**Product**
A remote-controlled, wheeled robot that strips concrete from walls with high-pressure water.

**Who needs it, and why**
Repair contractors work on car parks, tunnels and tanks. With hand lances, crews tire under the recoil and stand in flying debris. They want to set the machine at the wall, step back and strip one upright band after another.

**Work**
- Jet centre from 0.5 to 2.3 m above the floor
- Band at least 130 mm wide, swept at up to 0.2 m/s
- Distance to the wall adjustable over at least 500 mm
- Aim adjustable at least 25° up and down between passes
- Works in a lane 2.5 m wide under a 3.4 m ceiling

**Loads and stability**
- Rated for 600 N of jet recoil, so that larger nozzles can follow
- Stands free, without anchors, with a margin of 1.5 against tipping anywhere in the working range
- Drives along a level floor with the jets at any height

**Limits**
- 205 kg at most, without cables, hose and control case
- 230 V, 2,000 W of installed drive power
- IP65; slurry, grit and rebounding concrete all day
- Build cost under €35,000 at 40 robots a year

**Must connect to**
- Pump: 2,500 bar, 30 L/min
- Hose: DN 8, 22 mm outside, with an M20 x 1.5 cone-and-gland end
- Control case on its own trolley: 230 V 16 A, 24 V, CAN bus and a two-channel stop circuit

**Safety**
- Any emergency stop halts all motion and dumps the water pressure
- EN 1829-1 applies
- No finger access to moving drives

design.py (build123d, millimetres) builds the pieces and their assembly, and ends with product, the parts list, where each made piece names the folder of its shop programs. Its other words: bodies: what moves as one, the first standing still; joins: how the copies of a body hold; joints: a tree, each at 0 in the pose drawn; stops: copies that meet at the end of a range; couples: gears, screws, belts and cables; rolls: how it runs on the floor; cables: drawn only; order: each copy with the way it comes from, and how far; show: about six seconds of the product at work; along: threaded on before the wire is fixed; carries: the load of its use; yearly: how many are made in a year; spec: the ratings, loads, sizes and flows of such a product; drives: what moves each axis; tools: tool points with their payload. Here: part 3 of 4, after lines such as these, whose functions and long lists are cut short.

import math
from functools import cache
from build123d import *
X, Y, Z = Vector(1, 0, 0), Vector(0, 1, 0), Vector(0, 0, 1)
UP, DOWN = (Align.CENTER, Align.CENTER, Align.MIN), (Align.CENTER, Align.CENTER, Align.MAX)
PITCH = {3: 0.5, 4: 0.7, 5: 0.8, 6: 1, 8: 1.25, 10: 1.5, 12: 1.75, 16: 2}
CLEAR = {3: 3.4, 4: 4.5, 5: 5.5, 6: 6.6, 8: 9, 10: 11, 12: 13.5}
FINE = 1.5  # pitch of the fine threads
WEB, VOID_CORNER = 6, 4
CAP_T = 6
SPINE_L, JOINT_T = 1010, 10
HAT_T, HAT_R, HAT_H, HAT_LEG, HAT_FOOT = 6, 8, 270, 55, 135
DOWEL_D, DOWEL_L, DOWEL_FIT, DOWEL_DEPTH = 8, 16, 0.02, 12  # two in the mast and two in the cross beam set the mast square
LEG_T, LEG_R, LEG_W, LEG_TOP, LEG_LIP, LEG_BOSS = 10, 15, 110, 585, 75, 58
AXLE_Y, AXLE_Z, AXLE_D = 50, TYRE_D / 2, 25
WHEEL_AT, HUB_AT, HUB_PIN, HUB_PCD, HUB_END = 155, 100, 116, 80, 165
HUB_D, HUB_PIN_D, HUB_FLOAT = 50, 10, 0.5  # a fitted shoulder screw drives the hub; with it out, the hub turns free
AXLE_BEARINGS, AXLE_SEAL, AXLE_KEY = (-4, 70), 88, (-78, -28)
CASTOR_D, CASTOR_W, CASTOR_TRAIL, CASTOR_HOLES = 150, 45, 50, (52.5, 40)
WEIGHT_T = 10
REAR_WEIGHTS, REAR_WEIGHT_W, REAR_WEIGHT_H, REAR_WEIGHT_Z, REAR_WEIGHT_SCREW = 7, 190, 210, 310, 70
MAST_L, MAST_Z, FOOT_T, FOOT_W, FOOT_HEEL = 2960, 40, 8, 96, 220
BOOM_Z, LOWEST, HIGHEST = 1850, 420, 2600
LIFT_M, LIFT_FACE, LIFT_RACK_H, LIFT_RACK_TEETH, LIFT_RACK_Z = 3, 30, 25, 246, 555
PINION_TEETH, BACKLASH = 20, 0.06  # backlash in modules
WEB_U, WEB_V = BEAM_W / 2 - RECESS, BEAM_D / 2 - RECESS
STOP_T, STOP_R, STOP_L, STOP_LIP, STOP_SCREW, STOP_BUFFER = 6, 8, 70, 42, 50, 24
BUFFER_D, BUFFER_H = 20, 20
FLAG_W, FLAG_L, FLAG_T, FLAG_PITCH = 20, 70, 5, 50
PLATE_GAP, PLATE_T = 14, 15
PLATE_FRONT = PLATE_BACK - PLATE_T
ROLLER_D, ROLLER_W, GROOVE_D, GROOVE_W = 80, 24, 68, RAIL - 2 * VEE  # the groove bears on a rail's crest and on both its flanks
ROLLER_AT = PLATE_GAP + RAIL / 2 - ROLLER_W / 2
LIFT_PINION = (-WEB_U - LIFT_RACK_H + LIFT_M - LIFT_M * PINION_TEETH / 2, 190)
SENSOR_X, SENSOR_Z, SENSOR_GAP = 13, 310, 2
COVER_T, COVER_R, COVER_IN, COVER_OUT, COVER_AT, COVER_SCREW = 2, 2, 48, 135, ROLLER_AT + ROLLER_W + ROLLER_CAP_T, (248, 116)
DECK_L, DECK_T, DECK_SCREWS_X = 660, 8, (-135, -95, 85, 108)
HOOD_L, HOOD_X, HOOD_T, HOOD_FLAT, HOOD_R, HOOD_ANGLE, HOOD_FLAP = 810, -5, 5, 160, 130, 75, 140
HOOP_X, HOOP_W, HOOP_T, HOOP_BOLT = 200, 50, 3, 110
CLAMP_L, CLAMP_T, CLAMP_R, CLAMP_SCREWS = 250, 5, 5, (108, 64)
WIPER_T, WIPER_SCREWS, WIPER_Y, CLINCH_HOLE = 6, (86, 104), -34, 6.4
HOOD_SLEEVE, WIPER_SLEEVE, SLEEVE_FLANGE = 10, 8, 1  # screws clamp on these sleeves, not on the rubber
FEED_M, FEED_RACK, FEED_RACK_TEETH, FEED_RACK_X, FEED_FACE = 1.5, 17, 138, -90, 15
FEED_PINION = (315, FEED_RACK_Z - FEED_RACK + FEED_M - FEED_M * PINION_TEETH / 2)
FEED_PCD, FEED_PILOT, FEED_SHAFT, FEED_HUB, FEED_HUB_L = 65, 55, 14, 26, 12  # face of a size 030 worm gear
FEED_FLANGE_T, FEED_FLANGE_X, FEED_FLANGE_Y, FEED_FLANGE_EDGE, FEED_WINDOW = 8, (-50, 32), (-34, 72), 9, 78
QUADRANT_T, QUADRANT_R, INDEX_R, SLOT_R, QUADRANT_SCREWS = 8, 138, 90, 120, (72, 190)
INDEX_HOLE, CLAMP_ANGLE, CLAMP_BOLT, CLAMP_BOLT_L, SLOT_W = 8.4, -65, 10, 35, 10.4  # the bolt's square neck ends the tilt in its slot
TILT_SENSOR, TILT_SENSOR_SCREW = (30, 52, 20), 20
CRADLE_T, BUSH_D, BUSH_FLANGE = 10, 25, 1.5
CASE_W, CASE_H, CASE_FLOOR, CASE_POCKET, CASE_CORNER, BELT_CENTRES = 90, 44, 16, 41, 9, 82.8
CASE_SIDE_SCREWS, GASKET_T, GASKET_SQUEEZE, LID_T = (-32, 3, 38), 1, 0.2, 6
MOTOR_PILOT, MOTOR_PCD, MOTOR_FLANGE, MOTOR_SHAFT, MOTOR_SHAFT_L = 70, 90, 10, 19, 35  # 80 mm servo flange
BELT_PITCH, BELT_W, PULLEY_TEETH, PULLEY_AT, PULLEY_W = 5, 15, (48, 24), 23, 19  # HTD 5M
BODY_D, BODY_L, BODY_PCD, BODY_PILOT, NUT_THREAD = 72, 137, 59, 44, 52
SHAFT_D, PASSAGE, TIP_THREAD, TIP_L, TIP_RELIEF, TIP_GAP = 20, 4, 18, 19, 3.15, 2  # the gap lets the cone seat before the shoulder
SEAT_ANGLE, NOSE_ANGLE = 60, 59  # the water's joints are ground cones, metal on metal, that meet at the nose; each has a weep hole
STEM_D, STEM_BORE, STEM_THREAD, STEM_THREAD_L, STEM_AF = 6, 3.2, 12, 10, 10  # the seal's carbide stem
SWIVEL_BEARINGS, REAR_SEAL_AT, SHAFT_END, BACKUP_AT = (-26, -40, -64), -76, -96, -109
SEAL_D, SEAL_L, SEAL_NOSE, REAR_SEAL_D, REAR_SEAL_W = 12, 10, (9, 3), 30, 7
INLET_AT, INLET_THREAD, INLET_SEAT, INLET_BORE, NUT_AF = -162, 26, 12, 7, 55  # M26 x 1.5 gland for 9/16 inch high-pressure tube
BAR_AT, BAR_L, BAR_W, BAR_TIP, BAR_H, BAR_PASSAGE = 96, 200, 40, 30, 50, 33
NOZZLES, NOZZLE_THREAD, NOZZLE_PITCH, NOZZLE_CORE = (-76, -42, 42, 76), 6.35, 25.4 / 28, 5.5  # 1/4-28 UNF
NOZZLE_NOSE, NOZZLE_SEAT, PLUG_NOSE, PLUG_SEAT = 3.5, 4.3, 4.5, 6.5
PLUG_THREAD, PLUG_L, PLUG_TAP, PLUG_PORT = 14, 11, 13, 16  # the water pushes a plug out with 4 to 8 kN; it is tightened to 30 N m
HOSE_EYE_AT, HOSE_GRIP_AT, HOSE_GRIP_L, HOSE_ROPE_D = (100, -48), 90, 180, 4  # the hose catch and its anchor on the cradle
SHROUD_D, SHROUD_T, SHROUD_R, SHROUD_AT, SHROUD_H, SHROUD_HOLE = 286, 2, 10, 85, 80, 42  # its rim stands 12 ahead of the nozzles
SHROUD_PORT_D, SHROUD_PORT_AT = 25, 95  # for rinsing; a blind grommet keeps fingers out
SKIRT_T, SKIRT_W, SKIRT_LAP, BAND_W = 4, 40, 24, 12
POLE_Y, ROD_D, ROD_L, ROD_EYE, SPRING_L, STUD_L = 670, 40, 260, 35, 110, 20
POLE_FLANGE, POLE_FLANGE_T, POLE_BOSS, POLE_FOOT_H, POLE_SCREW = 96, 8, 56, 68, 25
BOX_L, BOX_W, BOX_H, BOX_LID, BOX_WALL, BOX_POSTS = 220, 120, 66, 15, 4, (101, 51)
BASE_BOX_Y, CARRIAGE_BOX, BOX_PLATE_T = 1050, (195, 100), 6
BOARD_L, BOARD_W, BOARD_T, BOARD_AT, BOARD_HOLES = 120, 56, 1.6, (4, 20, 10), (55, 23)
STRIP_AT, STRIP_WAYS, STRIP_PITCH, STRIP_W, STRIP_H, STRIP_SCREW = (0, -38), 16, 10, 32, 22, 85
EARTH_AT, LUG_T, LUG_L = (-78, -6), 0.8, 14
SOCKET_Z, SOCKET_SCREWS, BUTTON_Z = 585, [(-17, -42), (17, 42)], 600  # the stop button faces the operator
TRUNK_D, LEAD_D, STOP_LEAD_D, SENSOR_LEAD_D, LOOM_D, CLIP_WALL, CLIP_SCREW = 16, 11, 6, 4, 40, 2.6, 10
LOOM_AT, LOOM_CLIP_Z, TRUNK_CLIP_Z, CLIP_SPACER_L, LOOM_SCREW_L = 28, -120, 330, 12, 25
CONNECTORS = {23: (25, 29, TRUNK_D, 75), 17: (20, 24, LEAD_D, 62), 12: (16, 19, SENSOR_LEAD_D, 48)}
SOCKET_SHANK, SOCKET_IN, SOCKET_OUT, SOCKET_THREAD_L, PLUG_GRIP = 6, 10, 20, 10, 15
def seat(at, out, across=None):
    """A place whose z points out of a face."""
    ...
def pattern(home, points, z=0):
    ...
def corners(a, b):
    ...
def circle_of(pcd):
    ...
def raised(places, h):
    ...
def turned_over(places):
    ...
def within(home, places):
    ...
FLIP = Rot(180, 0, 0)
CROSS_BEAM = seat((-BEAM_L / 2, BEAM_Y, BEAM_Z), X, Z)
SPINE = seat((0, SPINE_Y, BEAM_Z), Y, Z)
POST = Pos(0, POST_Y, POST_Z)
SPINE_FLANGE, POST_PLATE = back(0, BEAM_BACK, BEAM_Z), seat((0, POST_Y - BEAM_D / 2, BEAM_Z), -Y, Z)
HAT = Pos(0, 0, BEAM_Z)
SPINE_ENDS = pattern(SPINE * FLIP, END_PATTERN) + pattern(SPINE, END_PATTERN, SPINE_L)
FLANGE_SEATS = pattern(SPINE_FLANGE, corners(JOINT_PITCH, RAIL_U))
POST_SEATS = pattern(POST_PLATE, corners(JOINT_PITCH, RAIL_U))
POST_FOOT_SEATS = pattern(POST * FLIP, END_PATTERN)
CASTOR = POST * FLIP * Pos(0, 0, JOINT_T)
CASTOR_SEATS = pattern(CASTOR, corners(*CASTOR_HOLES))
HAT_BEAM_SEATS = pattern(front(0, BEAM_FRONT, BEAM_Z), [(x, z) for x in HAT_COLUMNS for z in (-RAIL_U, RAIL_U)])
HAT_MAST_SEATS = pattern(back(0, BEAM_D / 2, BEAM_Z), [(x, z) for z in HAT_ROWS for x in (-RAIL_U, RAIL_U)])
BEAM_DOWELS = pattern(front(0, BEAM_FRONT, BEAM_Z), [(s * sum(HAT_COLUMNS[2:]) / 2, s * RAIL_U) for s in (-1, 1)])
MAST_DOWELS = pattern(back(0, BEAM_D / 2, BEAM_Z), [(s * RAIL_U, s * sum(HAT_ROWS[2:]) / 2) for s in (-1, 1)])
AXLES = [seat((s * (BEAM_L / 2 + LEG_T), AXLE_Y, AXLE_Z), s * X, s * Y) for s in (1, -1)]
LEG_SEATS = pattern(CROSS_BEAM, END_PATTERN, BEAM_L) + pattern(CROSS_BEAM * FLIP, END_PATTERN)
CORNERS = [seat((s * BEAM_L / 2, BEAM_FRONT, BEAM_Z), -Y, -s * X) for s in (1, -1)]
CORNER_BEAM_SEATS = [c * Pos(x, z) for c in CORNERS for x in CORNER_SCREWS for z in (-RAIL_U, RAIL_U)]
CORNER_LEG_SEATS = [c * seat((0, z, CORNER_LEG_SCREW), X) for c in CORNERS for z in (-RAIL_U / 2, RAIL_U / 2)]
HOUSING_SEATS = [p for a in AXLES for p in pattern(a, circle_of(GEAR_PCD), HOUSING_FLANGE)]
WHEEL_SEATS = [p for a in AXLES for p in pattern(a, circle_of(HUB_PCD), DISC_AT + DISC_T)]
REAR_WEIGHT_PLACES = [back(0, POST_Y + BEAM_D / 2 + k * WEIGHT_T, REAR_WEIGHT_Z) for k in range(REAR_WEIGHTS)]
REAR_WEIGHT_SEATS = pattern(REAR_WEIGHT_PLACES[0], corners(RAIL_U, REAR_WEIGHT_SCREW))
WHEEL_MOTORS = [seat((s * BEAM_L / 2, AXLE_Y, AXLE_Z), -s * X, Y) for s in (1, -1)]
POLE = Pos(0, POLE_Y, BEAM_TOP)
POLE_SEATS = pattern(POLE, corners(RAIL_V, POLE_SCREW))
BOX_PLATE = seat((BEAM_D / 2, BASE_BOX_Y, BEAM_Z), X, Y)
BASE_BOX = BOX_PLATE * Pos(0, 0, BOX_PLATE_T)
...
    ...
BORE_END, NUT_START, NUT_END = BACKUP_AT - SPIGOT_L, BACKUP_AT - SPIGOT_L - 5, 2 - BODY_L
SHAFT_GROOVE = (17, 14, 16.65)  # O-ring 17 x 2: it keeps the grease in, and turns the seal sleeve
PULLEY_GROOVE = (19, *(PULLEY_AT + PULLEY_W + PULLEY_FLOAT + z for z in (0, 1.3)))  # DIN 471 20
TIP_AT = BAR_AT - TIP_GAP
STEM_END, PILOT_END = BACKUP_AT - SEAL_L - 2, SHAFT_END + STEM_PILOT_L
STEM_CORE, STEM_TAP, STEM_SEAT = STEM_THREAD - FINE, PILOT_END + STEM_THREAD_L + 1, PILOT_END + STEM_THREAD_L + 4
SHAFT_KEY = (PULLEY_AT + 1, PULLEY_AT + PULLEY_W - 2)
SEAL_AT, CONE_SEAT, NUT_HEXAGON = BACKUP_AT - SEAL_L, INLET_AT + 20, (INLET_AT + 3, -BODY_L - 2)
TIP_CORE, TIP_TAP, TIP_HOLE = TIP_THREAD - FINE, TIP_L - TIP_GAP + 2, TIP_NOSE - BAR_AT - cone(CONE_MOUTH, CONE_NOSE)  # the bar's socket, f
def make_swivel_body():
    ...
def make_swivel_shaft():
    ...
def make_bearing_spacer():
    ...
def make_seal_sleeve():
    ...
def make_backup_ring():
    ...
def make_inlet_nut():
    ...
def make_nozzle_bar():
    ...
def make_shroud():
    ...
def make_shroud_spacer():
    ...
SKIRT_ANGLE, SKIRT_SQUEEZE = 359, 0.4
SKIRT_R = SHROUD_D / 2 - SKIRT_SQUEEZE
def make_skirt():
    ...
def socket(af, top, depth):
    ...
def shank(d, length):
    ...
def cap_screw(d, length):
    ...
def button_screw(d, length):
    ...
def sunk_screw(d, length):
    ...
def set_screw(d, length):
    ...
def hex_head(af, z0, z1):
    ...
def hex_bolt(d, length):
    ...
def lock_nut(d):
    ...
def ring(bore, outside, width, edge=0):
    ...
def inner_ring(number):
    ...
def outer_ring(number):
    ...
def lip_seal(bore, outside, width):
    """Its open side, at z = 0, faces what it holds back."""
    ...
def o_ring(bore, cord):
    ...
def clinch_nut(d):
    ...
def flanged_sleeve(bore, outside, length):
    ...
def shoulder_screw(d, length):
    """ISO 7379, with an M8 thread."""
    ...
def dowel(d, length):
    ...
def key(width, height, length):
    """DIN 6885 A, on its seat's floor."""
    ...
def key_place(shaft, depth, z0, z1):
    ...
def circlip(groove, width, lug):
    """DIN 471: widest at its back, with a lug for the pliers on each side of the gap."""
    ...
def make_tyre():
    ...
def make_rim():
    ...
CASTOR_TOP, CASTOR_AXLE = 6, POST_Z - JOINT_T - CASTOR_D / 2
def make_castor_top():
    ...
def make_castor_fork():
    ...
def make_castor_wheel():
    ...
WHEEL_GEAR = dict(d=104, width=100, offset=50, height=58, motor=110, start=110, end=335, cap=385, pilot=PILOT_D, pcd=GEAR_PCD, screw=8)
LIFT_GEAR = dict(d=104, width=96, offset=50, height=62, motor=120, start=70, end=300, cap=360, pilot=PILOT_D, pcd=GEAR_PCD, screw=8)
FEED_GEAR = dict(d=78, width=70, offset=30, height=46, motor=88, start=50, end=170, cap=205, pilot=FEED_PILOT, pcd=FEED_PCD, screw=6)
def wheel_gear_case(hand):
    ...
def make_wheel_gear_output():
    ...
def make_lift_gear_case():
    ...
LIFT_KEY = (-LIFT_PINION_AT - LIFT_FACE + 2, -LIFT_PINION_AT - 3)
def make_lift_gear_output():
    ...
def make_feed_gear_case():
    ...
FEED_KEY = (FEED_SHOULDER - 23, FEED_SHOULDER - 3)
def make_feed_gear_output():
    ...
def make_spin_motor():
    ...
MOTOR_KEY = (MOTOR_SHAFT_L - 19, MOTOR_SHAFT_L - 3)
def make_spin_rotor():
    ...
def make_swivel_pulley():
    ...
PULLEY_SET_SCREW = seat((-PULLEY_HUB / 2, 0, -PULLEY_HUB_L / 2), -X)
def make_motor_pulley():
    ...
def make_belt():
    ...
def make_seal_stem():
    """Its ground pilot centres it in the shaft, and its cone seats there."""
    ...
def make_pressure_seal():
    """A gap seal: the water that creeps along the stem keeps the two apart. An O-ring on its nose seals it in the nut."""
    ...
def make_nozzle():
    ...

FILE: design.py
def make_plug():
    nose, root = -PLUG_PORT - cone(PLUG_SEAT, PLUG_NOSE), 10
    with BuildPart() as plug:
        revolve(turned([(0, nose), (PLUG_NOSE, nose), (root, nose + cone(root, PLUG_NOSE, NOSE_ANGLE)), (root, -PLUG_L), (PLUG_THREAD, -PLUG_L, 0.8), (PLUG_THREAD, 3, 0.8), (0, 3)]))
        socket(8, 3, 7)
    return plug.part


HOSE_BORE, HOSE_D = 5, 22  # in the hose end's nipple, and over the hose


def make_elbow():
    tip = INLET_BORE + 1
    nose = INLET_AT - CONE_SEAT - cone(INLET_SEAT, tip)
    with BuildPart() as elbow:
        revolve(turned([(0, nose), (tip, nose), (14.3, nose + cone(14.3, tip, NOSE_ANGLE)), (14.3, -14), (INLET_THREAD, -14, 1), (INLET_THREAD, 2), (20, 2), (20, ELBOW_AT), (0, ELBOW_AT)]))
        add(hex_head(30, 2, 12))
        extrude(Plane.XY.offset(ELBOW_AT - ELBOW_W / 2) * rectangle(-ELBOW_W / 2, ELBOW_W / 2, -ELBOW_W / 2, ELBOW_W / 2, 5), ELBOW_W)
        drill([Pos(0, 0, nose) * FLIP], HOSE_BORE, ELBOW_AT - nose + HOSE_BORE / 2)
        drill(within(ELBOW, [FERRULE]), HOSE_BORE, ELBOW_W / 2)
        drill(within(ELBOW, [FERRULE]), HOSE_THREAD, HOSE_THREAD_L)
    return elbow.part


def make_hose_end():
    with BuildPart() as end:
        revolve(turned([(0, -HOSE_THREAD_L), (HOSE_THREAD, -HOSE_THREAD_L, 1), (HOSE_THREAD, 22), (28, 22, 1), (28, FERRULE_L, 1), (0, FERRULE_L)]))
        add(hex_head(27, 0, 16))
        drill([Pos(0, 0, FERRULE_L)], HOSE_BORE, FERRULE_L + HOSE_THREAD_L)
        drill([Pos(0, 0, FERRULE_L)], HOSE_D + 0.2, 40)
    return end.part


HOSE_ROPE_ENDS = [seat((HOSE_D / 2 + 7, y, 0), -Z) for y in (-10, 10)]


def make_hose_grip():
    """A braided stocking that closes on the hose under a pull; both ends of its rope are pressed into its collar. Without the braid"""
    with BuildPart() as grip:
        revolve(turned([(HOSE_D, 0), (HOSE_D + 14, 0, 1), (HOSE_D + 14, 16, 3), (HOSE_D + 4, 16), (HOSE_D + 4, HOSE_GRIP_L, 1), (HOSE_D, HOSE_GRIP_L)]))
        with Locations(*HOSE_ROPE_ENDS):
            Cylinder(HOSE_ROPE_D + 0.5, 13, align=DOWN)
        drill(HOSE_ROPE_ENDS, HOSE_ROPE_D + 0.2, 11)
    return grip.part


def blind_grommet(d, sheet):
    with BuildPart() as grommet:
        revolve(turned([(0, sheet), (d - 5, sheet), (d - 5, -2), (d + 6, -2, 1), (d + 6, 0), (d, 0), (d, sheet), (d + 4, sheet), (d + 4, sheet + 2, 1.5), (0, sheet + 2)]))
    return grommet.part


def make_band():
    r = SKIRT_R + SKIRT_T - SKIRT_SQUEEZE
    with BuildPart() as band:
        add(ring(2 * r, 2 * r + 1.6, BAND_W))
        with Locations(seat((0, r + 5.4, BAND_W / 2), X)):
            Cylinder(5, 30)
    return band.part


def ball_knob(z):
    with Locations((0, 0, z)):
        Sphere(16)


def make_plunger_body():
    with BuildPart() as body:
        revolve(turned([(0, 0.5 - CRADLE_T), (16, 0.5 - CRADLE_T, 0.6), (16, 0), (18, 0), (18, 34), (0, 34)]))
        add(hex_head(19, 0, 9))
        revolve(turned([(0, -10), (8.05, -10), (8.05, 4), (13, 4), (13, 18), (8.05, 18), (8.05, 34), (0, 34)]), mode=Mode.SUBTRACT)
    return body.part


PLUNGER_PULL = 9


def make_plunger_pin():
    with BuildPart() as pin:
        revolve(turned([(0, -CRADLE_T - QUADRANT_T), (8, -CRADLE_T - QUADRANT_T, 0.8), (8, 4), (12.9, 4), (12.9, 18 - PLUNGER_PULL), (8, 18 - PLUNGER_PULL), (8, 34.1), (16, 34.1), (16, 44), (0, 44)]))
        ball_knob(54)
    return pin.part


def make_clamp_bolt():
    with BuildPart() as bolt:
        revolve(turned([*shank(CLAMP_BOLT, CLAMP_BOLT_L), (CLAMP_BOLT, 0), (24, 0), (24, 1), (19, 3.2), (10, 4.7), (0, 5)]))
        extrude(rectangle(-CLAMP_BOLT / 2, CLAMP_BOLT / 2, -CLAMP_BOLT / 2, CLAMP_BOLT / 2, 1), -6)
    return bolt.part


KNOB_THREAD = 20


def make_clamp_knob():
    with BuildPart() as knob:
        revolve(turned([(0, 0), (24, 0), (24, 6, 1), (16, 6), (16, 24), (0, 24)]))
        ball_knob(34)
        tap([Location() * FLIP], CLAMP_BOLT, KNOB_THREAD)
    return knob.part


TILT_SENSOR_LEAD = seat((-TILT_SENSOR[0] / 2, 0, TILT_SENSOR[2] / 2), -X)


def make_tilt_sensor():
    width, length, height = TILT_SENSOR
    with BuildPart() as sensor:
        extrude(rectangle(-width / 2, width / 2, -length / 2, length / 2, 4), height)
        drill(within(TILT_SENSOR_AT, raised(TILT_SENSOR_SEATS, height)), CLEAR[4], height)
        drill(within(TILT_SENSOR_AT, raised(TILT_SENSOR_SEATS, height)), 8, 6)
        drill([TILT_SENSOR_LEAD], SENSOR_LEAD_D + 0.2, 8)
    return sensor.part


def make_buffer():
    with BuildPart() as buffer:
        revolve(turned([*shank(6, STOP_T), (6, 0), (BUFFER_D, 0), (BUFFER_D, BUFFER_H, 2), (0, BUFFER_H)]))
    return buffer.part


SENSOR_L, SENSOR_NUT = 55, -WEB_V - FLAG_T - SENSOR_GAP - PLATE_FRONT


def make_sensor():
    with BuildPart() as sensor:
        revolve(turned([(0, 0), (12, 0, 0.6), (12, SENSOR_L - 8), (9, SENSOR_L - 8), (9, SENSOR_L), (4, SENSOR_L), (4, SENSOR_L - 6), (0, SENSOR_L - 6)]))
        add(hex_head(17, SENSOR_NUT, SENSOR_NUT + 4))
    return sensor.part

def make_spring_joint():
    coils = [p for z in range(16, SPRING_L - 16, 6) for p in ((30, z), (36, z + 2), (36, z + 4))]
    with BuildPart() as joint:
        revolve(turned([*shank(10, STUD_L), (10, 0), (38, 0, 1), (38, 14, 1), (30, 14), *coils, (30, SPRING_L - 16), (30, SPRING_L - 14), (38, SPRING_L - 14, 1), (38, SPRING_L, 1), (10, SPRING_L), (10, SPRING_L + STUD_L, 0.6), (0, SPRING_L + STUD_L)]))
    return joint.part


EYE_BOLT_AT = 23


@cache
def eye_bolt(length):
    with BuildPart() as bolt:
        revolve(turned([*shank(10, length), (10, 0), (25, 0), (25, 3), (16, 8), (0, 8)]))
        with Locations(Pos(0, 0, EYE_BOLT_AT) * Rot(0, 90, 0)):
            Torus(17.5, 4.9)
    return bolt.part


def make_eye_nut():
    with BuildPart() as nut:
        revolve(turned([(0, 0), (25, 0), (25, 3), (18, 10), (0, 10)]))
        with Locations(Pos(0, 0, EYE_BOLT_AT) * Rot(0, 90, 0)):
            Torus(17.5, 4.9)
        drill([Pos(0, 0, EYE_BOLT_AT)], 10, EYE_BOLT_AT)
    return nut.part


def enclosure(ports):
    with BuildPart() as box:
        extrude(rectangle(-BOX_L / 2, BOX_L / 2, -BOX_W / 2, BOX_W / 2, 9), BOX_H)
        extrude(Plane.XY.offset(BOX_WALL) * box_room(), BOX_H, mode=Mode.SUBTRACT)
        with Locations(*BOARD_SEATS):
            Cylinder(3.5, BOARD_AT[2], align=DOWN)
        with Locations(*STRIP_SEATS, EARTH):
            Cylinder(4, BOARD_AT[2], align=DOWN)
        tap([EARTH], 4, 6.5)
        tap(BOARD_SEATS + STRIP_SEATS, 3, 7)
        tap(on_top(corners(*BOX_POSTS), BOX_H) + turned_over(on_top(corners(*BOX_POSTS), 0)), 5, 14)
        for place, size in ports:
            drill([place], CONNECTORS[size][0], BOX_WALL)
    return box.part


def box_room():
    a, b = BOX_POSTS[0] - 6, BOX_POSTS[1] - 6
    return outline(all_round([(BOX_L / 2 - BOX_WALL, b), (a, b), (a, BOX_W / 2 - BOX_WALL)]), 3)


BOARD_SEATS = pattern(Pos(BOARD_AT), corners(*BOARD_HOLES))
STRIP = Pos(*STRIP_AT, BOARD_AT[2])
STRIP_SEATS = pattern(STRIP, [(-STRIP_SCREW, 0), (STRIP_SCREW, 0)])
EARTH = Pos(*EARTH_AT, BOARD_AT[2])


def make_earth_lug():
    with BuildPart() as lug:
        Cylinder(4, LUG_T, align=UP)
        extrude(rectangle(-1.5, 1.5, 0, LUG_L - 5, 0), LUG_T)
        with Locations(seat((0, LUG_L, 2), -Y)):
            Cylinder(1.8, 7, align=UP)
        drill([Pos(0, 0, LUG_T)], 4.3, LUG_T)
    return lug.part


def make_box_lid():
    with BuildPart() as lid:
        extrude(rectangle(-BOX_L / 2, BOX_L / 2, -BOX_W / 2, BOX_W / 2, 9), BOX_LID)
        chamfer(lid.edges().group_by(Axis.Z)[-1], 2)
        extrude(box_room(), BOX_LID - BOX_WALL, mode=Mode.SUBTRACT)
        drill(on_top(corners(*BOX_POSTS), BOX_LID), CLEAR[5], BOX_LID)
        drill(on_top(corners(*BOX_POSTS), BOX_LID), 9.5, 5)
    return lid.part


def make_terminal_strip():
    with BuildPart() as strip:
        Box(2 * STRIP_SCREW + 8, 10, 2, align=UP)
        with GridLocations(STRIP_PITCH, 0, STRIP_WAYS, 1):
            Box(STRIP_PITCH - 0.4, STRIP_W, STRIP_H, align=UP)
        drill(within(STRIP, raised(STRIP_SEATS, 2)), CLEAR[3], 2)
    return strip.part


def keyed(d, key):
    """A connector's insert, with the notch for its key."""
    with BuildSketch() as shape:
        Circle(d / 2)
        with Locations((d / 2, 0)):
            Rectangle(2, key, mode=Mode.SUBTRACT)
    return shape.sketch


def panel_socket(size):
    wall, af, *_ = CONNECTORS[size]
    neck = SOCKET_OUT - SOCKET_THREAD_L - 1
    with BuildPart() as part:
        revolve(turned([(0, -SOCKET_IN), (wall - 3, -SOCKET_IN), (wall - 3, -SOCKET_SHANK), (wall, -SOCKET_SHANK, 0.6), (wall, 0), (size - 1.5, 0), (size - 1.5, neck), (size, neck), (size, SOCKET_OUT, 0.5), (0, SOCKET_OUT)]))
        add(hex_head(af, 0, 4))
        extrude(Plane.XY.offset(SOCKET_OUT) * keyed(size - 3.8, 1.5), -SOCKET_THREAD_L, mode=Mode.SUBTRACT)
    return part.part


def cable_plug(size):
    """It is drawn in its socket's coordinates."""
    _, _, cable_d, length = CONNECTORS[size]
    mouth, floor, nut = SOCKET_OUT - SOCKET_THREAD_L + 1, SOCKET_OUT + 1.5, SOCKET_OUT + 8
    with BuildPart() as part:
        revolve(turned([(0, floor), (size, floor), (size, mouth), (size + 4, mouth, 0.6), (size + 4, nut, 0.6), (size + 1, nut), (size + 1, length - 12, 0.6), (size - 2, length - 12), (size - 2, length, 1), (0, length)]))
        add(hex_head(size, length - 11, length - 3))
        extrude(Plane.XY.offset(floor) * keyed(size - 4, 1.7), mouth - 1 - floor)
        drill([Pos(0, 0, length)], cable_d + 0.2, PLUG_GRIP)
    return part.part


def ports(size):
    return [place for place, one in PORTS if one == size]


SOCKET_H, PLUG_H = 44, 52
SOCKET_STOP_LEAD, BUTTON_LEAD = seat((-22, 0, 26), -X), seat((21, 0, 24), X)


def make_base_socket():
    with BuildPart() as housing:
        extrude(rectangle(-23, 23, -49, 49, 6), 4)
        extrude(rectangle(-22, 22, -34, 34, 6), SOCKET_H)
        extrude(Plane.XY.offset(SOCKET_H - 14) * rectangle(-16, 16, -28, 28, 4), 14, mode=Mode.SUBTRACT)
        with Locations(seat((0, -34, 30), -Y)):
            Cylinder(12, 22, align=UP)
        drill([seat((0, -56, 30), -Y)], TRUNK_D + 0.2, 20)
        drill([SOCKET_STOP_LEAD], STOP_LEAD_D + 0.2, 10)
        drill(on_top(SOCKET_SCREWS, 4), CLEAR[5], 4)
    return housing.part


def make_base_plug():
    with BuildPart() as plug:
        extrude(Plane.XY.offset(SOCKET_H - 13) * rectangle(-15.95, 15.95, -27.95, 27.95, 4), 13)
        extrude(Plane.XY.offset(SOCKET_H) * rectangle(-22, 22, -34, 34, 6), PLUG_H)
        fillet(plug.edges().group_by(Axis.Z)[-1], 5)
        with Locations((0, 12, SOCKET_H + PLUG_H)):
            Cylinder(13, 26, align=UP)
        drill([Pos(0, 12, SOCKET_H + PLUG_H + 26)], TRUNK_D + 0.2, 24)
    return plug.part


def make_stop_button():
    with BuildPart() as button:
        extrude(rectangle(-20, 20, -45, 45, 6), 4)
        extrude(rectangle(-21, 21, -30, 30, 6), 42)
        revolve(turned([(0, 42), (28, 42), (28, 54), (40, 54, 1), (40, 64, 4), (0, 64)]))
        drill([BUTTON_LEAD], STOP_LEAD_D + 0.2, 10)
        drill(on_top([(0, -38), (0, 38)], 4), CLEAR[5], 4)
    return button.part


def cable_clip(d):
    r, screw = d / 2 + CLIP_WALL, d / 2 + CLIP_SCREW
    with BuildPart() as clip:
        with BuildSketch(Plane.YZ):
            with Locations((0, r)):
                Circle(r)
            add(rectangle(0, screw + 7, 0, 2))
            with Locations((0, r)):
                Circle(d / 2 + 0.1, mode=Mode.SUBTRACT)
        extrude(amount=7, both=True)
        drill([Pos(0, screw, 2)], CLEAR[5], 2)
    return clip.part


# ---------------------------------------------------------------- where the copies lie

def pinion_turn(centre, along, module):
    """How far a pinion is turned from a tooth pointing straight into its rack, whose first gap lies so far back."""
    return math.degrees(((centre - along) % (math.pi * module)) / (module * PINION_TEETH / 2))


LIFT_SHAFT = LIFT_MOTOR * Rot(0, 0, -pinion_turn(BOOM_Z + LIFT_PINION[1], LIFT_RACK_Z, LIFT_M))
FEED_SHAFT_AT = FEED_MOTOR * Rot(0, 0, -pinion_turn(FEED_PINION[0], FEED_RACK_X, FEED_M))
LIFT_PINION_PLACE = LIFT_SHAFT * FLIP * Pos(0, 0, LIFT_PINION_AT)
FEED_PINION_PLACE = FEED_SHAFT_AT * FLIP * Pos(0, 0, FEED_PINION_AT)
WHEEL_OUTPUTS = [a * FLIP * Pos(0, 0, LEG_T) for a in AXLES]
AXLE_BEARING_PLACES = [a * Pos(0, 0, z) for a in AXLES for z in AXLE_BEARINGS]
ROLLER_BEARING_PLACES = [r * Pos(0, 0, z) for r in ROLLERS for z in (0, ROLLER_W - 11)]
SWIVEL_BEARING_PLACES = [HEAD * Pos(0, 0, z) for z in SWIVEL_BEARINGS]
CASTOR_WHEEL = CASTOR * seat((0, -CASTOR_TRAIL, CASTOR_AXLE), X)
POLE_BASE = POLE * Rot(0, 0, 90)
POLE_SPRING = POLE_BASE * Pos(0, 0, POLE_FLANGE_T + ROD_L)
RODS = [POLE_BASE * Pos(0, 0, POLE_FLANGE_T), *(s * Pos(0, 0, SPRING_L + ROD_L) * FLIP for s in (POLE_SPRING, ARM))]
EYES = [RODS[1] * ROD_EYE_SEATS[0], *(RODS[2] * s for s in ROD_EYE_SEATS)]
SKIRT = HEAD * Pos(0, 0, SHROUD_AT + SHROUD_H - SKIRT_LAP)
PULLEYS = [p * Pos(0, 0, PULLEY_AT) for p in (HEAD, SPIN_MOTOR)]

# Screws, nuts and washers: name, what is bought, shape, places
FASTENERS = {
    "Spine screw": ("ISO10642 M8x25", (sunk_screw, 8, 25), raised(SPINE_ENDS + POST_FOOT_SEATS, JOINT_T)),
    "Joint screw": ("ISO4762 M8x20", (cap_screw, 8, 20), raised(FLANGE_SEATS + POST_SEATS, JOINT_T)),
    "Castor bolt": ("ISO4762 M10x16", (cap_screw, 10, 16), raised(CASTOR_SEATS, CASTOR_TOP)),
    "Bracket screw": ("ISO4762 M8x16", (cap_screw, 8, 16), raised(HAT_BEAM_SEATS + HAT_MAST_SEATS + CORNER_BEAM_SEATS + CORNER_LEG_SEATS, HAT_T)),
    "Leg screw": ("ISO4762 M8x30", (cap_screw, 8, 30), raised(LEG_SEATS, LEG_T)),
    "Housing screw": ("ISO4762 M8x35", (cap_screw, 8, 35), HOUSING_SEATS),
    "Hub pin": ("shoulder screw ISO 7379 10 x 50, M8, stainless", (shoulder_screw, HUB_PIN_D, HUB_D), [a * HUB_PIN_SEAT for a in AXLES]),
    "Hub pin nut": ("ISO7040 M8", (lock_nut, 8), [a * HUB_PIN_SEAT * Pos(0, 0, -HUB_D) * FLIP for a in AXLES]),
    "End washer": ("washer ISO 7094 M10, 11 x 34 x 3, stainless", (ring, 11, 34, 3), [*raised(AXLES, AXLE_END), LIFT_PINION_PLACE * Pos(0, 0, LIFT_FACE)]),
    "End screw": ("ISO4762 M10x20", (cap_screw, 10, 20), [*raised(AXLES, AXLE_END + 3), LIFT_PINION_PLACE * Pos(0, 0, LIFT_FACE + 3)]),
    "Wheel bolt": ("ISO4017 M10x20", (hex_bolt, 10, 20), WHEEL_SEATS),
    "Rear weight screw": ("ISO4762 M8x80", (cap_screw, 8, 80), raised(REAR_WEIGHT_SEATS, REAR_WEIGHTS * WEIGHT_T)),
    "Dowel": ("ISO2338 8x16", (dowel, DOWEL_D, DOWEL_L), raised(BEAM_DOWELS + MAST_DOWELS, HAT_T - DOWEL_L)),
    "Cap screw": ("ISO7380 M8x20", (button_screw, 8, 20), raised(CAP_SEATS, CAP_T)),
    "Foot screw": ("ISO10642 M8x25", (sunk_screw, 8, 25), raised(MAST_FOOT_SEATS, FOOT_T)),
    "Head screw": ("ISO10642 M8x20", (sunk_screw, 8, 20), raised(QUADRANT_SEATS, QUADRANT_T) + raised(CASE_SIDE_SEATS, CRADLE_T)),
    "Lift rack screw": ("ISO4762 M8x16", (cap_screw, 8, 16), raised(LIFT_RACK_SEATS, WEB)),
    "Feed rack screw": ("ISO10642 M5x25", (sunk_screw, 5, 25), raised(FEED_RACK_SEATS, FEED_RACK) + raised(BOX_SEATS[4:], PLATE_T)),
    "Stop screw": ("ISO7380 M8x16", (button_screw, 8, 16), raised(STOP_SEATS, STOP_T)),
    "Box plate screw": ("ISO10642 M8x16", (sunk_screw, 8, 16), raised(BOX_PLATE_SEATS, BOX_PLATE_T)),
    "Flag screw": ("ISO10642 M5x12", (sunk_screw, 5, 12), raised(FLAG_SEATS, FLAG_T)),
    "Roller bolt": ("ISO4762 M10x55", (cap_screw, 10, 55), raised(ROLLER_SEATS, COVER_AT)),
    "Cover screw": ("ISO7380 M6x50", (button_screw, 6, 50), raised(COVER_SEATS, COVER_AT + COVER_T)),
    "Lift gear screw": ("ISO4017 M8x25", (hex_bolt, 8, 25), LIFT_MOTOR_SEATS),  # a spanner reaches these beside the mast
    "Guard screw": ("ISO7380 M5x10", (button_screw, 5, 10), raised(GUARD_SEATS, COVER_T)),
    "Feed gear screw": ("ISO7380 M6x16", (button_screw, 6, 16), FEED_MOTOR_SEATS),
    "Feed flange screw": ("ISO4762 M6x20", (cap_screw, 6, 20), raised(FEED_FLANGE_SEATS, FEED_FLANGE_T)),
    "Pinion set screw": ("ISO4026 M5x6", (set_screw, 5, 6), [FEED_PINION_PLACE * FEED_SET_SCREW]),
    "Deck screw": ("ISO10642 M6x20", (sunk_screw, 6, 20), raised(DECK_SEATS, DECK_T)),
    "Hood sleeve": ("spacer sleeve 6.4 x 10 x 5, stainless", (ring, 6.4, HOOD_SLEEVE, HOOD_T), pattern(HOOD, CLAMP_PATTERN + HOOP_PATTERN) + [HOOD * p for p in HOOP_BOLTS]),
    "Hood screw": ("ISO7380 M6x16", (button_screw, 6, 16), pattern(CLAMP, CLAMP_PATTERN, CLAMP_T) + pattern(CLAMP, HOOP_PATTERN, HOOP_T)),
    "Hoop bolt": ("ISO7380 M6x20", (button_screw, 6, 20), [HOOD * p for p in raised(HOOP_BOLTS, HOOD_T + HOOP_T)]),
    "Hoop washer": ("washer ISO 7093 M6, 6.4 x 18 x 1.6, stainless", (ring, 6.4, 18, 1.6), [HOOD * p * FLIP for p in HOOP_BOLTS]),
    "Hoop nut": ("ISO7040 M6", (lock_nut, 6), [HOOD * p * FLIP * Pos(0, 0, 1.6) for p in HOOP_BOLTS]),
    "Wiper sleeve": ("flanged sleeve 5.3 x 8 x 6, flange 14 x 1, stainless", (flanged_sleeve, 5.3, WIPER_SLEEVE, WIPER_T), WIPER_SEATS),
    "Wiper screw": ("ISO7380 M5x12", (button_screw, 5, 12), raised(WIPER_SEATS, WIPER_T + SLEEVE_FLANGE)),
    "Wiper nut": ("CLINCH M5", (clinch_nut, 5), turned_over(raised(COVER_WIPER_SEATS, -COVER_T))),
    "Clip screw": ("ISO7380 M5x10", (button_screw, 5, 10), raised(CLIP_SEATS[:6], 2) + raised(POST_GEAR_SEATS, 4)),
    "Clip spacer": ("spacer sleeve 5.3 x 14 x 12, stainless", (ring, 5.3, 14, CLIP_SPACER_L), [CLIP_SPACER]),
    "Loom screw": ("ISO7380 M5x25", (button_screw, 5, LOOM_SCREW_L), raised(CLIP_SEATS[6:], 2)),
    "Arm nut": ("ISO7040 M10", (lock_nut, 10), [ARM * FLIP * Pos(0, 0, CLAMP_T)]),
    "Pole screw": ("ISO4762 M6x20", (cap_screw, 6, 20), raised(POLE_SEATS, POLE_FLANGE_T)),
    "Box screw": ("ISO4762 M5x16", (cap_screw, 5, 16), raised(BOX_SEATS[:4], BOX_PLATE_T)),
    "Lid screw": ("ISO4762 M5x20", (cap_screw, 5, 20), [p for b in BOXES for p in pattern(b, corners(*BOX_POSTS), BOX_H + BOX_LID - 5)]),
    "Board screw": ("ISO7380 M3x8", (button_screw, 3, 8), [b * p for b in BOXES for p in raised(BOARD_SEATS, BOARD_T) + raised(STRIP_SEATS, 2)]),
    "Earth screw": ("ISO7380 M4x6", (button_screw, 4, 6), [b * EARTH * Pos(0, 0, LUG_T) for b in BOXES]),
    "Hose eye screw": ("ISO10642 M10x20", (sunk_screw, 10, 20), [HOSE_EYE_SCREW]),
    "Pivot washer": ("ISO7089 M16", (ring, 17, 30, 3), [QUADRANT * FLIP]),
    "Pivot nut": ("ISO7040 M16", (lock_nut, 16), [QUADRANT * FLIP * Pos(0, 0, 3)]),
    "Swivel screw": ("ISO4762 M6x25", (cap_screw, 6, 25), pattern(HEAD, circle_of(BODY_PCD), CASE_FLOOR)),
    "Motor washer": ("ISO7089 M5", (ring, 5.3, 10, 1), raised(MOTOR_SEATS, MOTOR_FLANGE)),
    "Motor screw": ("ISO4762 M5x20", (cap_screw, 5, 20), raised(MOTOR_SEATS, MOTOR_FLANGE + 1)),
    "Pulley set screw": ("ISO4026 M4x6", (set_screw, 4, 6), [PULLEYS[1] * PULLEY_SET_SCREW]),
    "Shroud screw": ("ISO4762 M6x55", (cap_screw, 6, 55), pattern(HEAD, CASE_PATTERN, SHROUD_AT + SHROUD_T)),
    "Sensor screw": ("ISO4762 M4x20", (cap_screw, 4, 20), raised(TILT_SENSOR_SEATS, TILT_SENSOR[2] - 6)),
}


def at(places, piece):
    return [place * piece for place in places]


def fasteners(name):
    _, (shape, *sizes), places = FASTENERS[name]
    return at(places, shape(*sizes))


if __name__ == "__main__":
    assembly = Compound(children=[
        CROSS_BEAM * make_cross_beam(),  # Cross beam-1
        SPINE * make_spine(),  # Spine-1
        POST * make_rear_post(),  # Rear post-1
        MAST * make_mast(),  # Mast-1
        BOOM * make_boom(),  # Boom-1
        *at(CAPS, make_beam_cap()),  # Beam cap
        MAST * FLIP * make_mast_foot(),  # Mast foot-1
        SPINE_FLANGE * make_spine_flange(),  # Spine flange-1
        POST_PLATE * make_post_plate(),  # Post plate-1
        POST * FLIP * make_castor_plate(),  # Castor plate-1
        HAT * make_mast_bracket(),  # Mast bracket-1
        *at(CORNERS, make_corner_bracket()),  # Corner bracket
        AXLES[0] * make_right_leg(),  # Right leg-1
        AXLES[1] * make_left_leg(),  # Left leg-1
        *at(AXLES, make_axle_housing()),  # Axle housing
        *at(AXLES, make_axle()),  # Axle
        *at(AXLES, make_hub()),  # Hub
        *at(AXLE_BEARING_PLACES, inner_ring(6205)),  # Axle bearing inner
        *at(AXLE_BEARING_PLACES, outer_ring(6205)),  # Axle bearing outer
        *at(raised(AXLES, AXLE_SEAL), lip_seal(32, 52, 7)),  # Axle seal
        *at(raised(AXLES, CLIP_GROOVE[1] + 0.05), circlip(CLIP_GROOVE[0], 3, 4.4)),  # Circlip
        *at([a * key_place(AXLE_D, 4, *AXLE_KEY) for a in AXLES], key(8, 7, AXLE_KEY[1] - AXLE_KEY[0])),  # Axle key
        WHEEL_MOTORS[0] * wheel_gear_case(1),  # Right gearmotor-1
        WHEEL_OUTPUTS[0] * make_wheel_gear_output(),  # Right gear output-1
        WHEEL_MOTORS[1] * wheel_gear_case(-1),  # Left gearmotor-1
        WHEEL_OUTPUTS[1] * make_wheel_gear_output(),  # Left gear output-1
        *at(raised(AXLES, WHEEL_AT), make_rim()),  # Rim
        *at(raised(AXLES, WHEEL_AT), make_tyre()),  # Tyre
        *at(REAR_WEIGHT_PLACES, make_rear_weight()),  # Rear weight
        CASTOR * make_castor_top(),  # Castor top-1
        CASTOR * make_castor_fork(),  # Castor fork-1
        CASTOR_WHEEL * make_castor_wheel(),  # Castor wheel-1
        LIFT_RACK * make_lift_rack(),  # Lift rack-1
        *at(STOPS, make_end_stop()),  # End stop
        *at([s * BUFFER_SEAT for s in STOPS], make_buffer()),  # Buffer
        *at(FLAGS, make_switch_flag()),  # Switch flag
        PLATE * make_carriage_plate(),  # Carriage plate-1
        *at(ROLLERS, make_roller()),  # Roller
        *at(ROLLER_AXES, make_eccentric_pin()),  # Eccentric pin
        *at(ROLLER_BEARING_PLACES, inner_ring(6202)),  # Roller bearing inner
        *at(ROLLER_BEARING_PLACES, outer_ring(6202)),  # Roller bearing outer
        *at(raised(ROLLERS, 11), ring(15.05, 21, 2)),  # Roller shim
        *at(raised(ROLLER_SEATS, ROLLER_AT + ROLLER_W), make_roller_cap()),  # Roller cap
        *at(COVERS, make_roller_cover()),  # Roller cover
        *at(COVER_SEATS, make_cover_spacer()),  # Cover spacer
        LIFT_MOTOR * make_lift_gear_case(),  # Lift gearmotor-1
        LIFT_SHAFT * make_lift_gear_output(),  # Lift gear output-1
        LIFT_SHAFT * key_place(AXLE_D, 4, *LIFT_KEY) * key(8, 7, LIFT_KEY[1] - LIFT_KEY[0]),  # Lift key-1
        LIFT_PINION_PLACE * make_lift_pinion(),  # Lift pinion-1
        PINION_GUARD * make_pinion_guard(),  # Pinion guard-1
        *at(ROLLER_GUARDS, make_roller_guard()),  # Roller guard
        FEED_FLANGE * make_feed_flange(),  # Feed flange-1
        FEED_MOTOR * make_feed_gear_case(),  # Feed gearmotor-1
        FEED_SHAFT_AT * make_feed_gear_output(),  # Feed gear output-1
        FEED_SHAFT_AT * key_place(FEED_SHAFT, 3, *FEED_KEY) * key(5, 5, FEED_KEY[1] - FEED_KEY[0]),  # Feed key-1
        FEED_PINION_PLACE * make_feed_pinion(),  # Feed pinion-1
        FEED_RACK_AT * make_feed_rack(),  # Feed rack-1
        *at(SENSORS, make_sensor()),  # End switch
        DECK * make_deck(),  # Deck-1
        HOOD * make_hood(),  # Hood-1
        HOOD * make_hood_hoop(),  # Hood hoop-1
        CLAMP * make_hood_clamp(),  # Hood clamp-1
        *at(WIPERS, make_wiper()),  # Wiper
        POLE * make_pole_foot(),  # Pole foot-1
        *at(RODS, make_pole_rod()),  # Pole rod
        *at([POLE_SPRING, ARM], make_spring_joint()),  # Spring joint
        *at(EYES, eye_bolt(STUD_L)),  # Eye bolt
        POLE * POLE_LOCK * eye_bolt(30),  # Long eye bolt-1
        BOX_PLATE * make_box_plate(),  # Box plate-1

        BASE_BOX * enclosure(BASE_PORTS),  # Base box-1
        CARRIAGE_BOX_AT * enclosure(CARRIAGE_PORTS),  # Carriage box-1
        *at(raised(BOXES, BOX_H), make_box_lid()),  # Box lid
        *at([b * Pos(BOARD_AT) for b in BOXES], make_node_board()),  # Node board
        *at([b * STRIP for b in BOXES], make_terminal_strip()),  # Terminal strip
        *at([b * EARTH for b in BOXES], make_earth_lug()),  # Earth lug
        *at(ports(23), panel_socket(23)),  # Trunk socket
        *at(ports(17), panel_socket(17)),  # Lead socket
        *at(ports(12), panel_socket(12)),  # Sensor socket
        *at(ports(23), cable_plug(23)),  # Trunk plug
        *at(ports(17), cable_plug(17)),  # Lead plug
        *at(ports(12), cable_plug(12)),  # Sensor plug
        SOCKET * make_base_socket(),  # Base socket-1
        SOCKET * make_base_plug(),  # Base plug-1
        BUTTON * make_stop_button(),  # Stop button-1
        *at([CLIPS[0], CLIPS[6]], cable_clip(TRUNK_D)),  # Trunk clip
        *at(CLIPS[1:6], cable_clip(LEAD_D)),  # Lead clip
        CLIPS[7] * cable_clip(LOOM_D),  # Loom clip-1
        QUADRANT * make_quadrant(),  # Quadrant-1
        CRADLE * make_cradle(),  # Cradle-1
        CRADLE * make_pivot_bush(),  # Pivot bush-1
        CRADLE * make_pivot_pin(),  # Pivot pin-1
        PLUNGER * make_plunger_body(),  # Plunger body-1
        PLUNGER * make_plunger_pin(),  # Plunger pin-1
        CLAMP_BOLT_AT * make_clamp_bolt(),  # Clamp bolt-1
        CLAMP_KNOB * make_clamp_knob(),  # Clamp knob-1
        TILT_SENSOR_AT * make_tilt_sensor(),  # Tilt sensor-1
        HEAD * make_belt_case(),  # Belt case-1
        HEAD * Pos(0, 0, CASE_H - GASKET_SQUEEZE / 2) * make_case_gasket(),  # Case gasket-1
        HEAD * Pos(0, 0, LID_AT) * make_case_lid(),  # Case lid-1
        HEAD * Pos(0, 0, LID_AT + LID_T) * FLIP * lip_seal(SHAFT_D, 40, LID_T),  # Lid seal-1
        HEAD * make_swivel_body(),  # Swivel body-1
        HEAD * make_swivel_shaft(),  # Swivel shaft-1
        *at(SWIVEL_BEARING_PLACES[:2], inner_ring(6204)),  # Thrust bearing inner
        *at(SWIVEL_BEARING_PLACES[:2], outer_ring(6204)),  # Thrust bearing outer
        SWIVEL_BEARING_PLACES[2] * inner_ring(6204),  # Swivel bearing inner-1
        SWIVEL_BEARING_PLACES[2] * outer_ring(6204),  # Swivel bearing outer-1
        HEAD * make_bearing_spacer(),  # Bearing spacer-1
        HEAD * make_seal_sleeve(),  # Seal sleeve-1
        HEAD * Pos(0, 0, -3) * lip_seal(25, 35, 7),  # Front seal-1
        HEAD * Pos(0, 0, REAR_SEAL_AT) * lip_seal(SHAFT_D, REAR_SEAL_D, REAR_SEAL_W),  # Rear seal-1
        HEAD * make_backup_ring(),  # Backup ring-1
        HEAD * make_seal_stem(),  # Seal stem-1
        HEAD * make_pressure_seal(),  # Pressure seal-1
        HEAD * Pos(0, 0, SEAL_AT + SEAL_NOSE[1] / 2) * o_ring(SEAL_NOSE[0], 2),  # Seal O-ring-1
        HEAD * make_inlet_nut(),  # Inlet nut-1
        ELBOW * make_elbow(),  # Elbow-1
        FERRULE * make_hose_end(),  # Hose end-1
        HEAD * Pos(SHROUD_PORT_AT, 0, SHROUD_AT) * blind_grommet(SHROUD_PORT_D, SHROUD_T),  # Blind grommet-1
        HOSE_GRIP * make_hose_grip(),  # Hose grip-1
        HOSE_EYE * make_eye_nut(),  # Hose eye-1
        SPIN_MOTOR * make_spin_motor(),  # Spin motor-1
        SPIN_MOTOR * make_spin_rotor(),  # Spin motor rotor-1
        *at([HEAD * key_place(SHAFT_D, 3.5, *SHAFT_KEY), SPIN_MOTOR * key_place(MOTOR_SHAFT, 3.5, *MOTOR_KEY)], key(6, 6, SHAFT_KEY[1] - SHAFT_KEY[0])),  # Pulley key
        PULLEYS[0] * make_swivel_pulley(),  # Swivel pulley-1
        PULLEYS[1] * make_motor_pulley(),  # Motor pulley-1
        PULLEYS[0] * Pos(0, 0, (PULLEY_W - BELT_W) / 2) * make_belt(),  # Belt-1
        HEAD * Pos(0, 0, PULLEY_GROOVE[1] + 0.05) * circlip(PULLEY_GROOVE[0], 2.6, 4),  # Pulley circlip-1
        HEAD * Pos(0, 0, sum(SHAFT_GROOVE[1:]) / 2) * o_ring(SHAFT_GROOVE[0], 2),  # Shaft O-ring-1
        BAR * make_nozzle_bar(),  # Nozzle bar-1
        *at(pattern(BAR, [(x, 0) for x in NOZZLES], BAR_H), make_nozzle()),  # Nozzle
        *at([BAR * p for p in PLUG_SEATS], make_plug()),  # Plug
        HEAD * Pos(0, 0, SHROUD_AT) * make_shroud(),  # Shroud-1
        *at(pattern(HEAD, CASE_PATTERN, LID_AT + LID_T), make_shroud_spacer()),  # Shroud spacer
        SKIRT * make_skirt(),  # Skirt-1
        SKIRT * Pos(0, 0, (SKIRT_LAP - BAND_W) / 2) * make_band(),  # Band clamp-1
        *fasteners("Spine screw"),  # Spine screw
        *fasteners("Joint screw"),  # Joint screw
        *fasteners("Castor bolt"),  # Castor bolt
        *fasteners("Bracket screw"),  # Bracket screw
        *fasteners("Leg screw"),  # Leg screw
        *fasteners("Housing screw"),  # Housing screw
        *fasteners("Hub pin"),  # Hub pin
        *fasteners("Hub pin nut"),  # Hub pin nut
        *fasteners("End washer"),  # End washer
        *fasteners("End screw"),  # End screw
        *fasteners("Wheel bolt"),  # Wheel bolt
        *fasteners("Rear weight screw"),  # Rear weight screw
        *fasteners("Dowel"),  # Dowel
        *fasteners("Cap screw"),  # Cap screw
        *fasteners("Foot screw"),  # Foot screw
        *fasteners("Head screw"),  # Head screw
        *fasteners("Lift rack screw"),  # Lift rack screw
        *fasteners("Feed rack screw"),  # Feed rack screw
        *fasteners("Stop screw"),  # Stop screw
        *fasteners("Box plate screw"),  # Box plate screw
        *fasteners("Flag screw"),  # Flag screw
        *fasteners("Roller bolt"),  # Roller bolt
        *fasteners("Cover screw"),  # Cover screw
        *fasteners("Lift gear screw"),  # Lift gear screw
        *fasteners("Guard screw"),  # Guard screw
        *fasteners("Feed gear screw"),  # Feed gear screw
        *fasteners("Feed flange screw"),  # Feed flange screw
        *fasteners("Pinion set screw"),  # Pinion set screw
        *fasteners("Deck screw"),  # Deck screw
        *fasteners("Hood sleeve"),  # Hood sleeve
        *fasteners("Hood screw"),  # Hood screw
        *fasteners("Hoop bolt"),  # Hoop bolt
        *fasteners("Hoop washer"),  # Hoop washer
        *fasteners("Hoop nut"),  # Hoop nut
        *fasteners("Wiper sleeve"),  # Wiper sleeve
        *fasteners("Wiper screw"),  # Wiper screw
        *fasteners("Wiper nut"),  # Wiper nut
        *fasteners("Clip screw"),  # Clip screw
        *fasteners("Clip spacer"),  # Clip spacer
        *fasteners("Loom screw"),  # Loom screw
        *fasteners("Arm nut"),  # Arm nut
        *fasteners("Pole screw"),  # Pole screw
        *fasteners("Box screw"),  # Box screw
        *fasteners("Lid screw"),  # Lid screw
        *fasteners("Board screw"),  # Board screw
        *fasteners("Earth screw"),  # Earth screw
        *fasteners("Hose eye screw"),  # Hose eye screw
        *fasteners("Pivot washer"),  # Pivot washer
        *fasteners("Pivot nut"),  # Pivot nut
        *fasteners("Swivel screw"),  # Swivel screw
        *fasteners("Motor washer"),  # Motor washer
        *fasteners("Motor screw"),  # Motor screw
        *fasteners("Pulley set screw"),  # Pulley set screw
        *fasteners("Shroud screw"),  # Shroud screw
        *fasteners("Sensor screw"),  # Sensor screw
    ])


# ---------------------------------------------------------------- the product

def n(name, *numbers):
    """Copies by their numbers; all of them, for a fastener."""
    return [f"{name}-{k}" for k in numbers or (range(1, len(FASTENERS[name][2]) + 1) if name in FASTENERS else [1])]


def span(first, last):
    return range(first, last + 1)


def ones(*names):
    return [f"{name}-1" for name in names]


def xyz(v):
    return [round(c, 3) for c in Vector(v)]


def out(place):
    return place.z_axis.direction


def put(copies, way, travel):
    return {"put": copies, "from": xyz(way), "travel": travel}


def drive_in(name, *numbers, travel=None):
    """One step for each way that these fasteners come from."""
    _, (shape, *sizes), places = FASTENERS[name]
    ways = {}
    for k in numbers or span(1, len(places)):
        ways.setdefault(tuple(xyz(out(places[k - 1]))), []).append(f"{name}-{k}")
    return [put(copies, way, travel or (sizes[1] + 4 if len(sizes) == 2 else 30)) for way, copies in ways.items()]


def group(name, first, *steps):
    return {"group": name, "steps": [{"put": first}, *steps]}


def bearing(name, k):
    return [f"{name} inner-{k}", f"{name} outer-{k}"]


def made(name, material, finish, **more):
    return {name: {"folder": name.lower().replace(" ", "_"), "material": material, "finish": finish, **more}}


def male(d, pitch, z0, z1):
    return {"male": True, "d": d, "pitch": pitch, "from": [0, 0, z0], "to": [0, 0, z1]}


def female(places, d, depth, pitch=None):
    return [{"male": False, "d": d, "pitch": pitch or PITCH[d], "from": xyz(p.position), "to": xyz(p.position - out(p) * depth)} for p in places]


def bought(name, what, finish, material, grams, *threads, **more):
    return {name: {"bought": what, "finish": finish, "material": material, "grams": grams, **({"threads": list(threads)} if threads else {}), **more}}


def gear_threads(gear):
    return female(turned_over(on_top(circle_of(gear["pcd"]), 0)), gear["screw"], 2 * gear["screw"] + 2)


def box_threads(box_ports):
    return (female(BOARD_SEATS + STRIP_SEATS, 3, 7) + female([EARTH], 4, 6.5) + female(on_top(corners(*BOX_POSTS), BOX_H) + turned_over(on_top(corners(*BOX_POSTS), 0)), 5, 14)
            + [t for place, size in box_ports for t in female([place], CONNECTORS[size][0], BOX_WALL, FINE)])


def connector(size, poles, socket_grams, plug_grams):
    name, wall, mouth = CONNECTOR_NAMES[size], CONNECTORS[size][0], SOCKET_OUT - SOCKET_THREAD_L + 1
    what = f"M{size} x 1, {poles}, screened, keyed, IP67"
    return {**bought(f"{name} socket", f"panel socket {what}, with flying leads, M{wall} x 1.5", "nickel", "brass", socket_grams, male(wall, FINE, 0, -SOCKET_SHANK), male(size, 1, mouth - 2, SOCKET_OUT)),
            **bought(f"{name} plug", f"cable plug {what}", "nickel", "brass", plug_grams, *female([Pos(0, 0, mouth) * FLIP], size, SOCKET_THREAD_L + 0.5, 1))}


EXTRUDED, ALUMINIUM, STEEL, STAINLESS, WETTED = "aluminium 6063-T6", "aluminium 6061-T6", "mild steel S235", "stainless steel 304", "stainless steel 316"
PRESSURISED = "stainless steel 420"
BAR_STEEL = "stainless steel 17-4PH"  # aged to a yield of 1170 MPa; abrasive paste rounds the edges where the bar's passages cross
ON_BUS = "built-in CANopen drive, absolute multi-turn encoder, thermal protector, screened lead"
WHEEL_DRIVE = f"worm gear motor size 050, brushless 0.18 kW 230 V 1400 rpm, two stages 300:1, self-locking, 25 H7 hollow shaft, {ON_BUS}, IP65, "
LIFT_DRIVE = f"worm gear motor size 050, brushless 0.55 kW 230 V 1400 rpm, 20:1, 5 N m spring brake 24 V, {ON_BUS}, IP65"
FEED_DRIVE = f"worm gear motor size 030, brushless 0.09 kW 230 V 1400 rpm, 60:1, 19 N m, self-locking, {ON_BUS}, IP65"
SPIN_DRIVE = f"servo motor 1 kW 230 V, 4 N m at 2500 rpm, 12 N m peak, 80 flange, shaft 19, {ON_BUS}, bus outlet, IP67"
CONNECTOR_NAMES = {23: "Trunk", 17: "Lead", 12: "Sensor"}
WHEEL, SWIVEL_CASTOR = "wheel 4.00-8, foam-filled lug tyre on a steel rim", "swivel castor 150 x 45, polyamide wheel, plate 135 x 110, 400 kg"
INDEX_PLUNGER, CONNECTOR = "spring index plunger M16 x 1.5, 8 mm pin, ball knob, stainless", "heavy-duty connector, 2 poles 16 A 400 V + PE and 12 signal poles, screened, keyed, latched, IP65"
ANGULAR = "stainless angular-contact ball bearing S7204 B, 20 x 47 x 14"

PIECES = {
    **{k: v for name in ("Cross beam", "Spine", "Rear post", "Mast", "Boom") for k, v in made(name, EXTRUDED, "aluminium").items()},
    **{k: v for name in ("Beam cap", "Box plate", "Feed flange", "Deck", "Case lid", "Carriage plate", "Belt case", "Axle housing", "Hub", "Cover spacer") for k, v in made(name, ALUMINIUM, "aluminium").items()},
    **{k: v for name in ("Spine flange", "Post plate", "Castor plate", "Mast bracket", "Corner bracket", "Right leg", "Left leg", "End stop", "Switch flag") for k, v in made(name, STEEL, "zinc steel").items()},
    **{k: v for name in ("Axle", "Lift rack", "Feed rack", "Eccentric pin", "Roller cap", "Roller cover", "Hood clamp", "Quadrant", "Cradle", "Bearing spacer", "Seal sleeve", "Shroud", "Shroud spacer")
       for k, v in made(name, STAINLESS, "stainless steel").items()},
    **made("Mast foot", "structural steel S355", "zinc steel"),
    **{k: v for name in ("Pinion guard", "Roller guard") for k, v in made(name, "aluminium 5052-H32", "aluminium").items()},
    **made("Rear weight", STEEL, "zinc steel"),
    **made("Hood hoop", STAINLESS, "dark grey paint"),
    **made("Pole foot", ALUMINIUM, "black paint"),
    **made("Pole rod", "acetal (POM)", "black plastic"),
    **made("Roller", "acetal (POM)", "black plastic"),
    **made("Hood", "rubber EPDM", "#9a938e plastic", inside="black rubber"),
    **made("Wiper", "rubber EPDM", "black rubber"),
    **made("Skirt", "rubber EPDM", "black rubber"),
    **made("Case gasket", "rubber NBR", "black rubber"),
    **made("Lift pinion", "stainless steel 420", "stainless steel"),
    **made("Feed pinion", "stainless steel 420", "stainless steel"),
    **made("Pivot pin", STAINLESS, "stainless steel", threads=[male(16, PITCH[16], -34, -QUADRANT_T)]),
    **made("Pivot bush", "phosphor bronze", "bronze"),
    **made("Backup ring", "phosphor bronze", "bronze"),
    **made("Node board", "FR4", "green plastic"),
    **made("Swivel body", WETTED, "stainless steel", threads=female([Pos(0, 0, -BODY_L) * FLIP], NUT_THREAD, BODY_L + NUT_START + 1.5, FINE)),
    **made("Inlet nut", PRESSURISED, "stainless steel", threads=[male(NUT_THREAD, FINE, NUT_START, NUT_END), *female([Pos(0, 0, INLET_AT) * FLIP], INLET_THREAD, 16, FINE)]),
    **made("Swivel shaft", PRESSURISED, "stainless steel", threads=[male(TIP_THREAD, FINE, TIP_AT + TIP_L, TIP_AT + TIP_RELIEF), *female([Pos(0, 0, PILOT_END) * FLIP], STEM_THREAD, STEM_TAP - PILOT_END, FINE)]),
    **made("Nozzle bar", BAR_STEEL, "stainless steel", threads=female([Location() * FLIP], TIP_THREAD, TIP_TAP, FINE) + female(PLUG_SEATS, PLUG_THREAD, PLUG_TAP, FINE)),
    **bought("Seal stem", "tungsten carbide stem 6 mm for a 3000 bar water-jet swivel, M12 x 1.5 with ground 13 mm pilot and 59 degree cone", "steel", "tungsten carbide", 28, male(STEM_THREAD, FINE, PILOT_END + 1, PILOT_END + STEM_THREAD_L)),
    **bought("Pressure seal", "gap seal 6 x 12 x 10 for a 3000 bar water-jet swivel, 3000 rpm, tungsten carbide bush in a PEEK jacket", "#b9a98c plastic", "tungsten carbide", 6),
    **bought("Right gearmotor", WHEEL_DRIVE + "right hand", "#8d8a86 paint", "aluminium", 11500, *gear_threads(WHEEL_GEAR)),
    **bought("Right gear output", WHEEL_DRIVE + "right hand", "steel", "steel", 550),
    **bought("Left gearmotor", WHEEL_DRIVE + "left hand", "#8d8a86 paint", "aluminium", 11500, *gear_threads(WHEEL_GEAR)),
    **bought("Left gear output", WHEEL_DRIVE + "left hand", "steel", "steel", 550),
    **bought("Lift gearmotor", LIFT_DRIVE, "#b4b2ae paint", "aluminium", 13500, *gear_threads(LIFT_GEAR)),
    **bought("Lift gear output", LIFT_DRIVE, "steel", "steel", 1100, *female([Pos(0, 0, 0.5 - LIFT_PINION_AT - LIFT_FACE) * FLIP], 10, 20)),
    **bought("Feed gearmotor", FEED_DRIVE, "#b4b2ae paint", "aluminium", 4800, *gear_threads(FEED_GEAR)),
    **bought("Feed gear output", FEED_DRIVE, "steel", "steel", 200),
    **bought("Spin motor", SPIN_DRIVE, "#35302e paint", "aluminium", 2900, *female([MOTOR_OUTLET], CONNECTORS[12][0], SOCKET_IN, FINE)),
    **bought("Spin motor rotor", SPIN_DRIVE, "steel", "steel", 1300),
    **bought("Rim", WHEEL, "#b9b6b2 paint", "steel", 2700),
    **bought("Tyre", WHEEL, "black rubber", "rubber", 7000),
    **bought("Castor top", SWIVEL_CASTOR, "zinc steel", "steel", 900),
    **bought("Castor fork", SWIVEL_CASTOR, "zinc steel", "steel", 900),
    **bought("Castor wheel", SWIVEL_CASTOR, "#e6e0d4 plastic", "PA6", 550),
    **{f"{name} {part}": {"bought": f"BEARING {number}"} for name, number in (("Axle bearing", 6205), ("Roller bearing", 6202), ("Swivel bearing", 6204)) for part in ("inner", "outer")},
    **bought("Thrust bearing inner", ANGULAR, "stainless steel", "stainless steel 420", 40),
    **bought("Thrust bearing outer", ANGULAR, "stainless steel", "stainless steel 420", 70),
    **bought("Roller shim", "spacer ring DIN 988 15 x 21 x 2", "steel", "steel", 3),
    **bought("Axle seal", "lip seal DIN 3760 32 x 52 x 7 NBR", "black rubber", "rubber NBR", 18),
    **bought("Front seal", "lip seal DIN 3760 25 x 35 x 7 NBR", "black rubber", "rubber NBR", 7),
    **bought("Rear seal", "lip seal DIN 3760 20 x 30 x 7 NBR", "black rubber", "rubber NBR", 6),
    **bought("Lid seal", "lip seal DIN 3760 20 x 40 x 6 NBR", "black rubber", "rubber NBR", 11),
    **bought("Seal O-ring", "O-ring 9 x 2 NBR 90", "black rubber", "rubber NBR", 0.2),
    **bought("Shaft O-ring", "O-ring 17 x 2 NBR 90", "black rubber", "rubber NBR", 0.2),
    **bought("Circlip", "circlip DIN 471 25 x 1.2", "blackened steel", "spring steel", 2, flexible=True),
    **bought("Pulley circlip", "circlip DIN 471 20 x 1.2", "blackened steel", "spring steel", 1.3, flexible=True),
    **bought("Axle key", "parallel key DIN 6885 A 8 x 7 x 50", "steel", "steel", 21),
    **bought("Lift key", "parallel key DIN 6885 A 8 x 7 x 25", "steel", "steel", 10),
    **bought("Feed key", "parallel key DIN 6885 A 5 x 5 x 20", "steel", "steel", 4),
    **bought("Pulley key", "parallel key DIN 6885 A 6 x 6 x 16", "steel", "steel", 4),
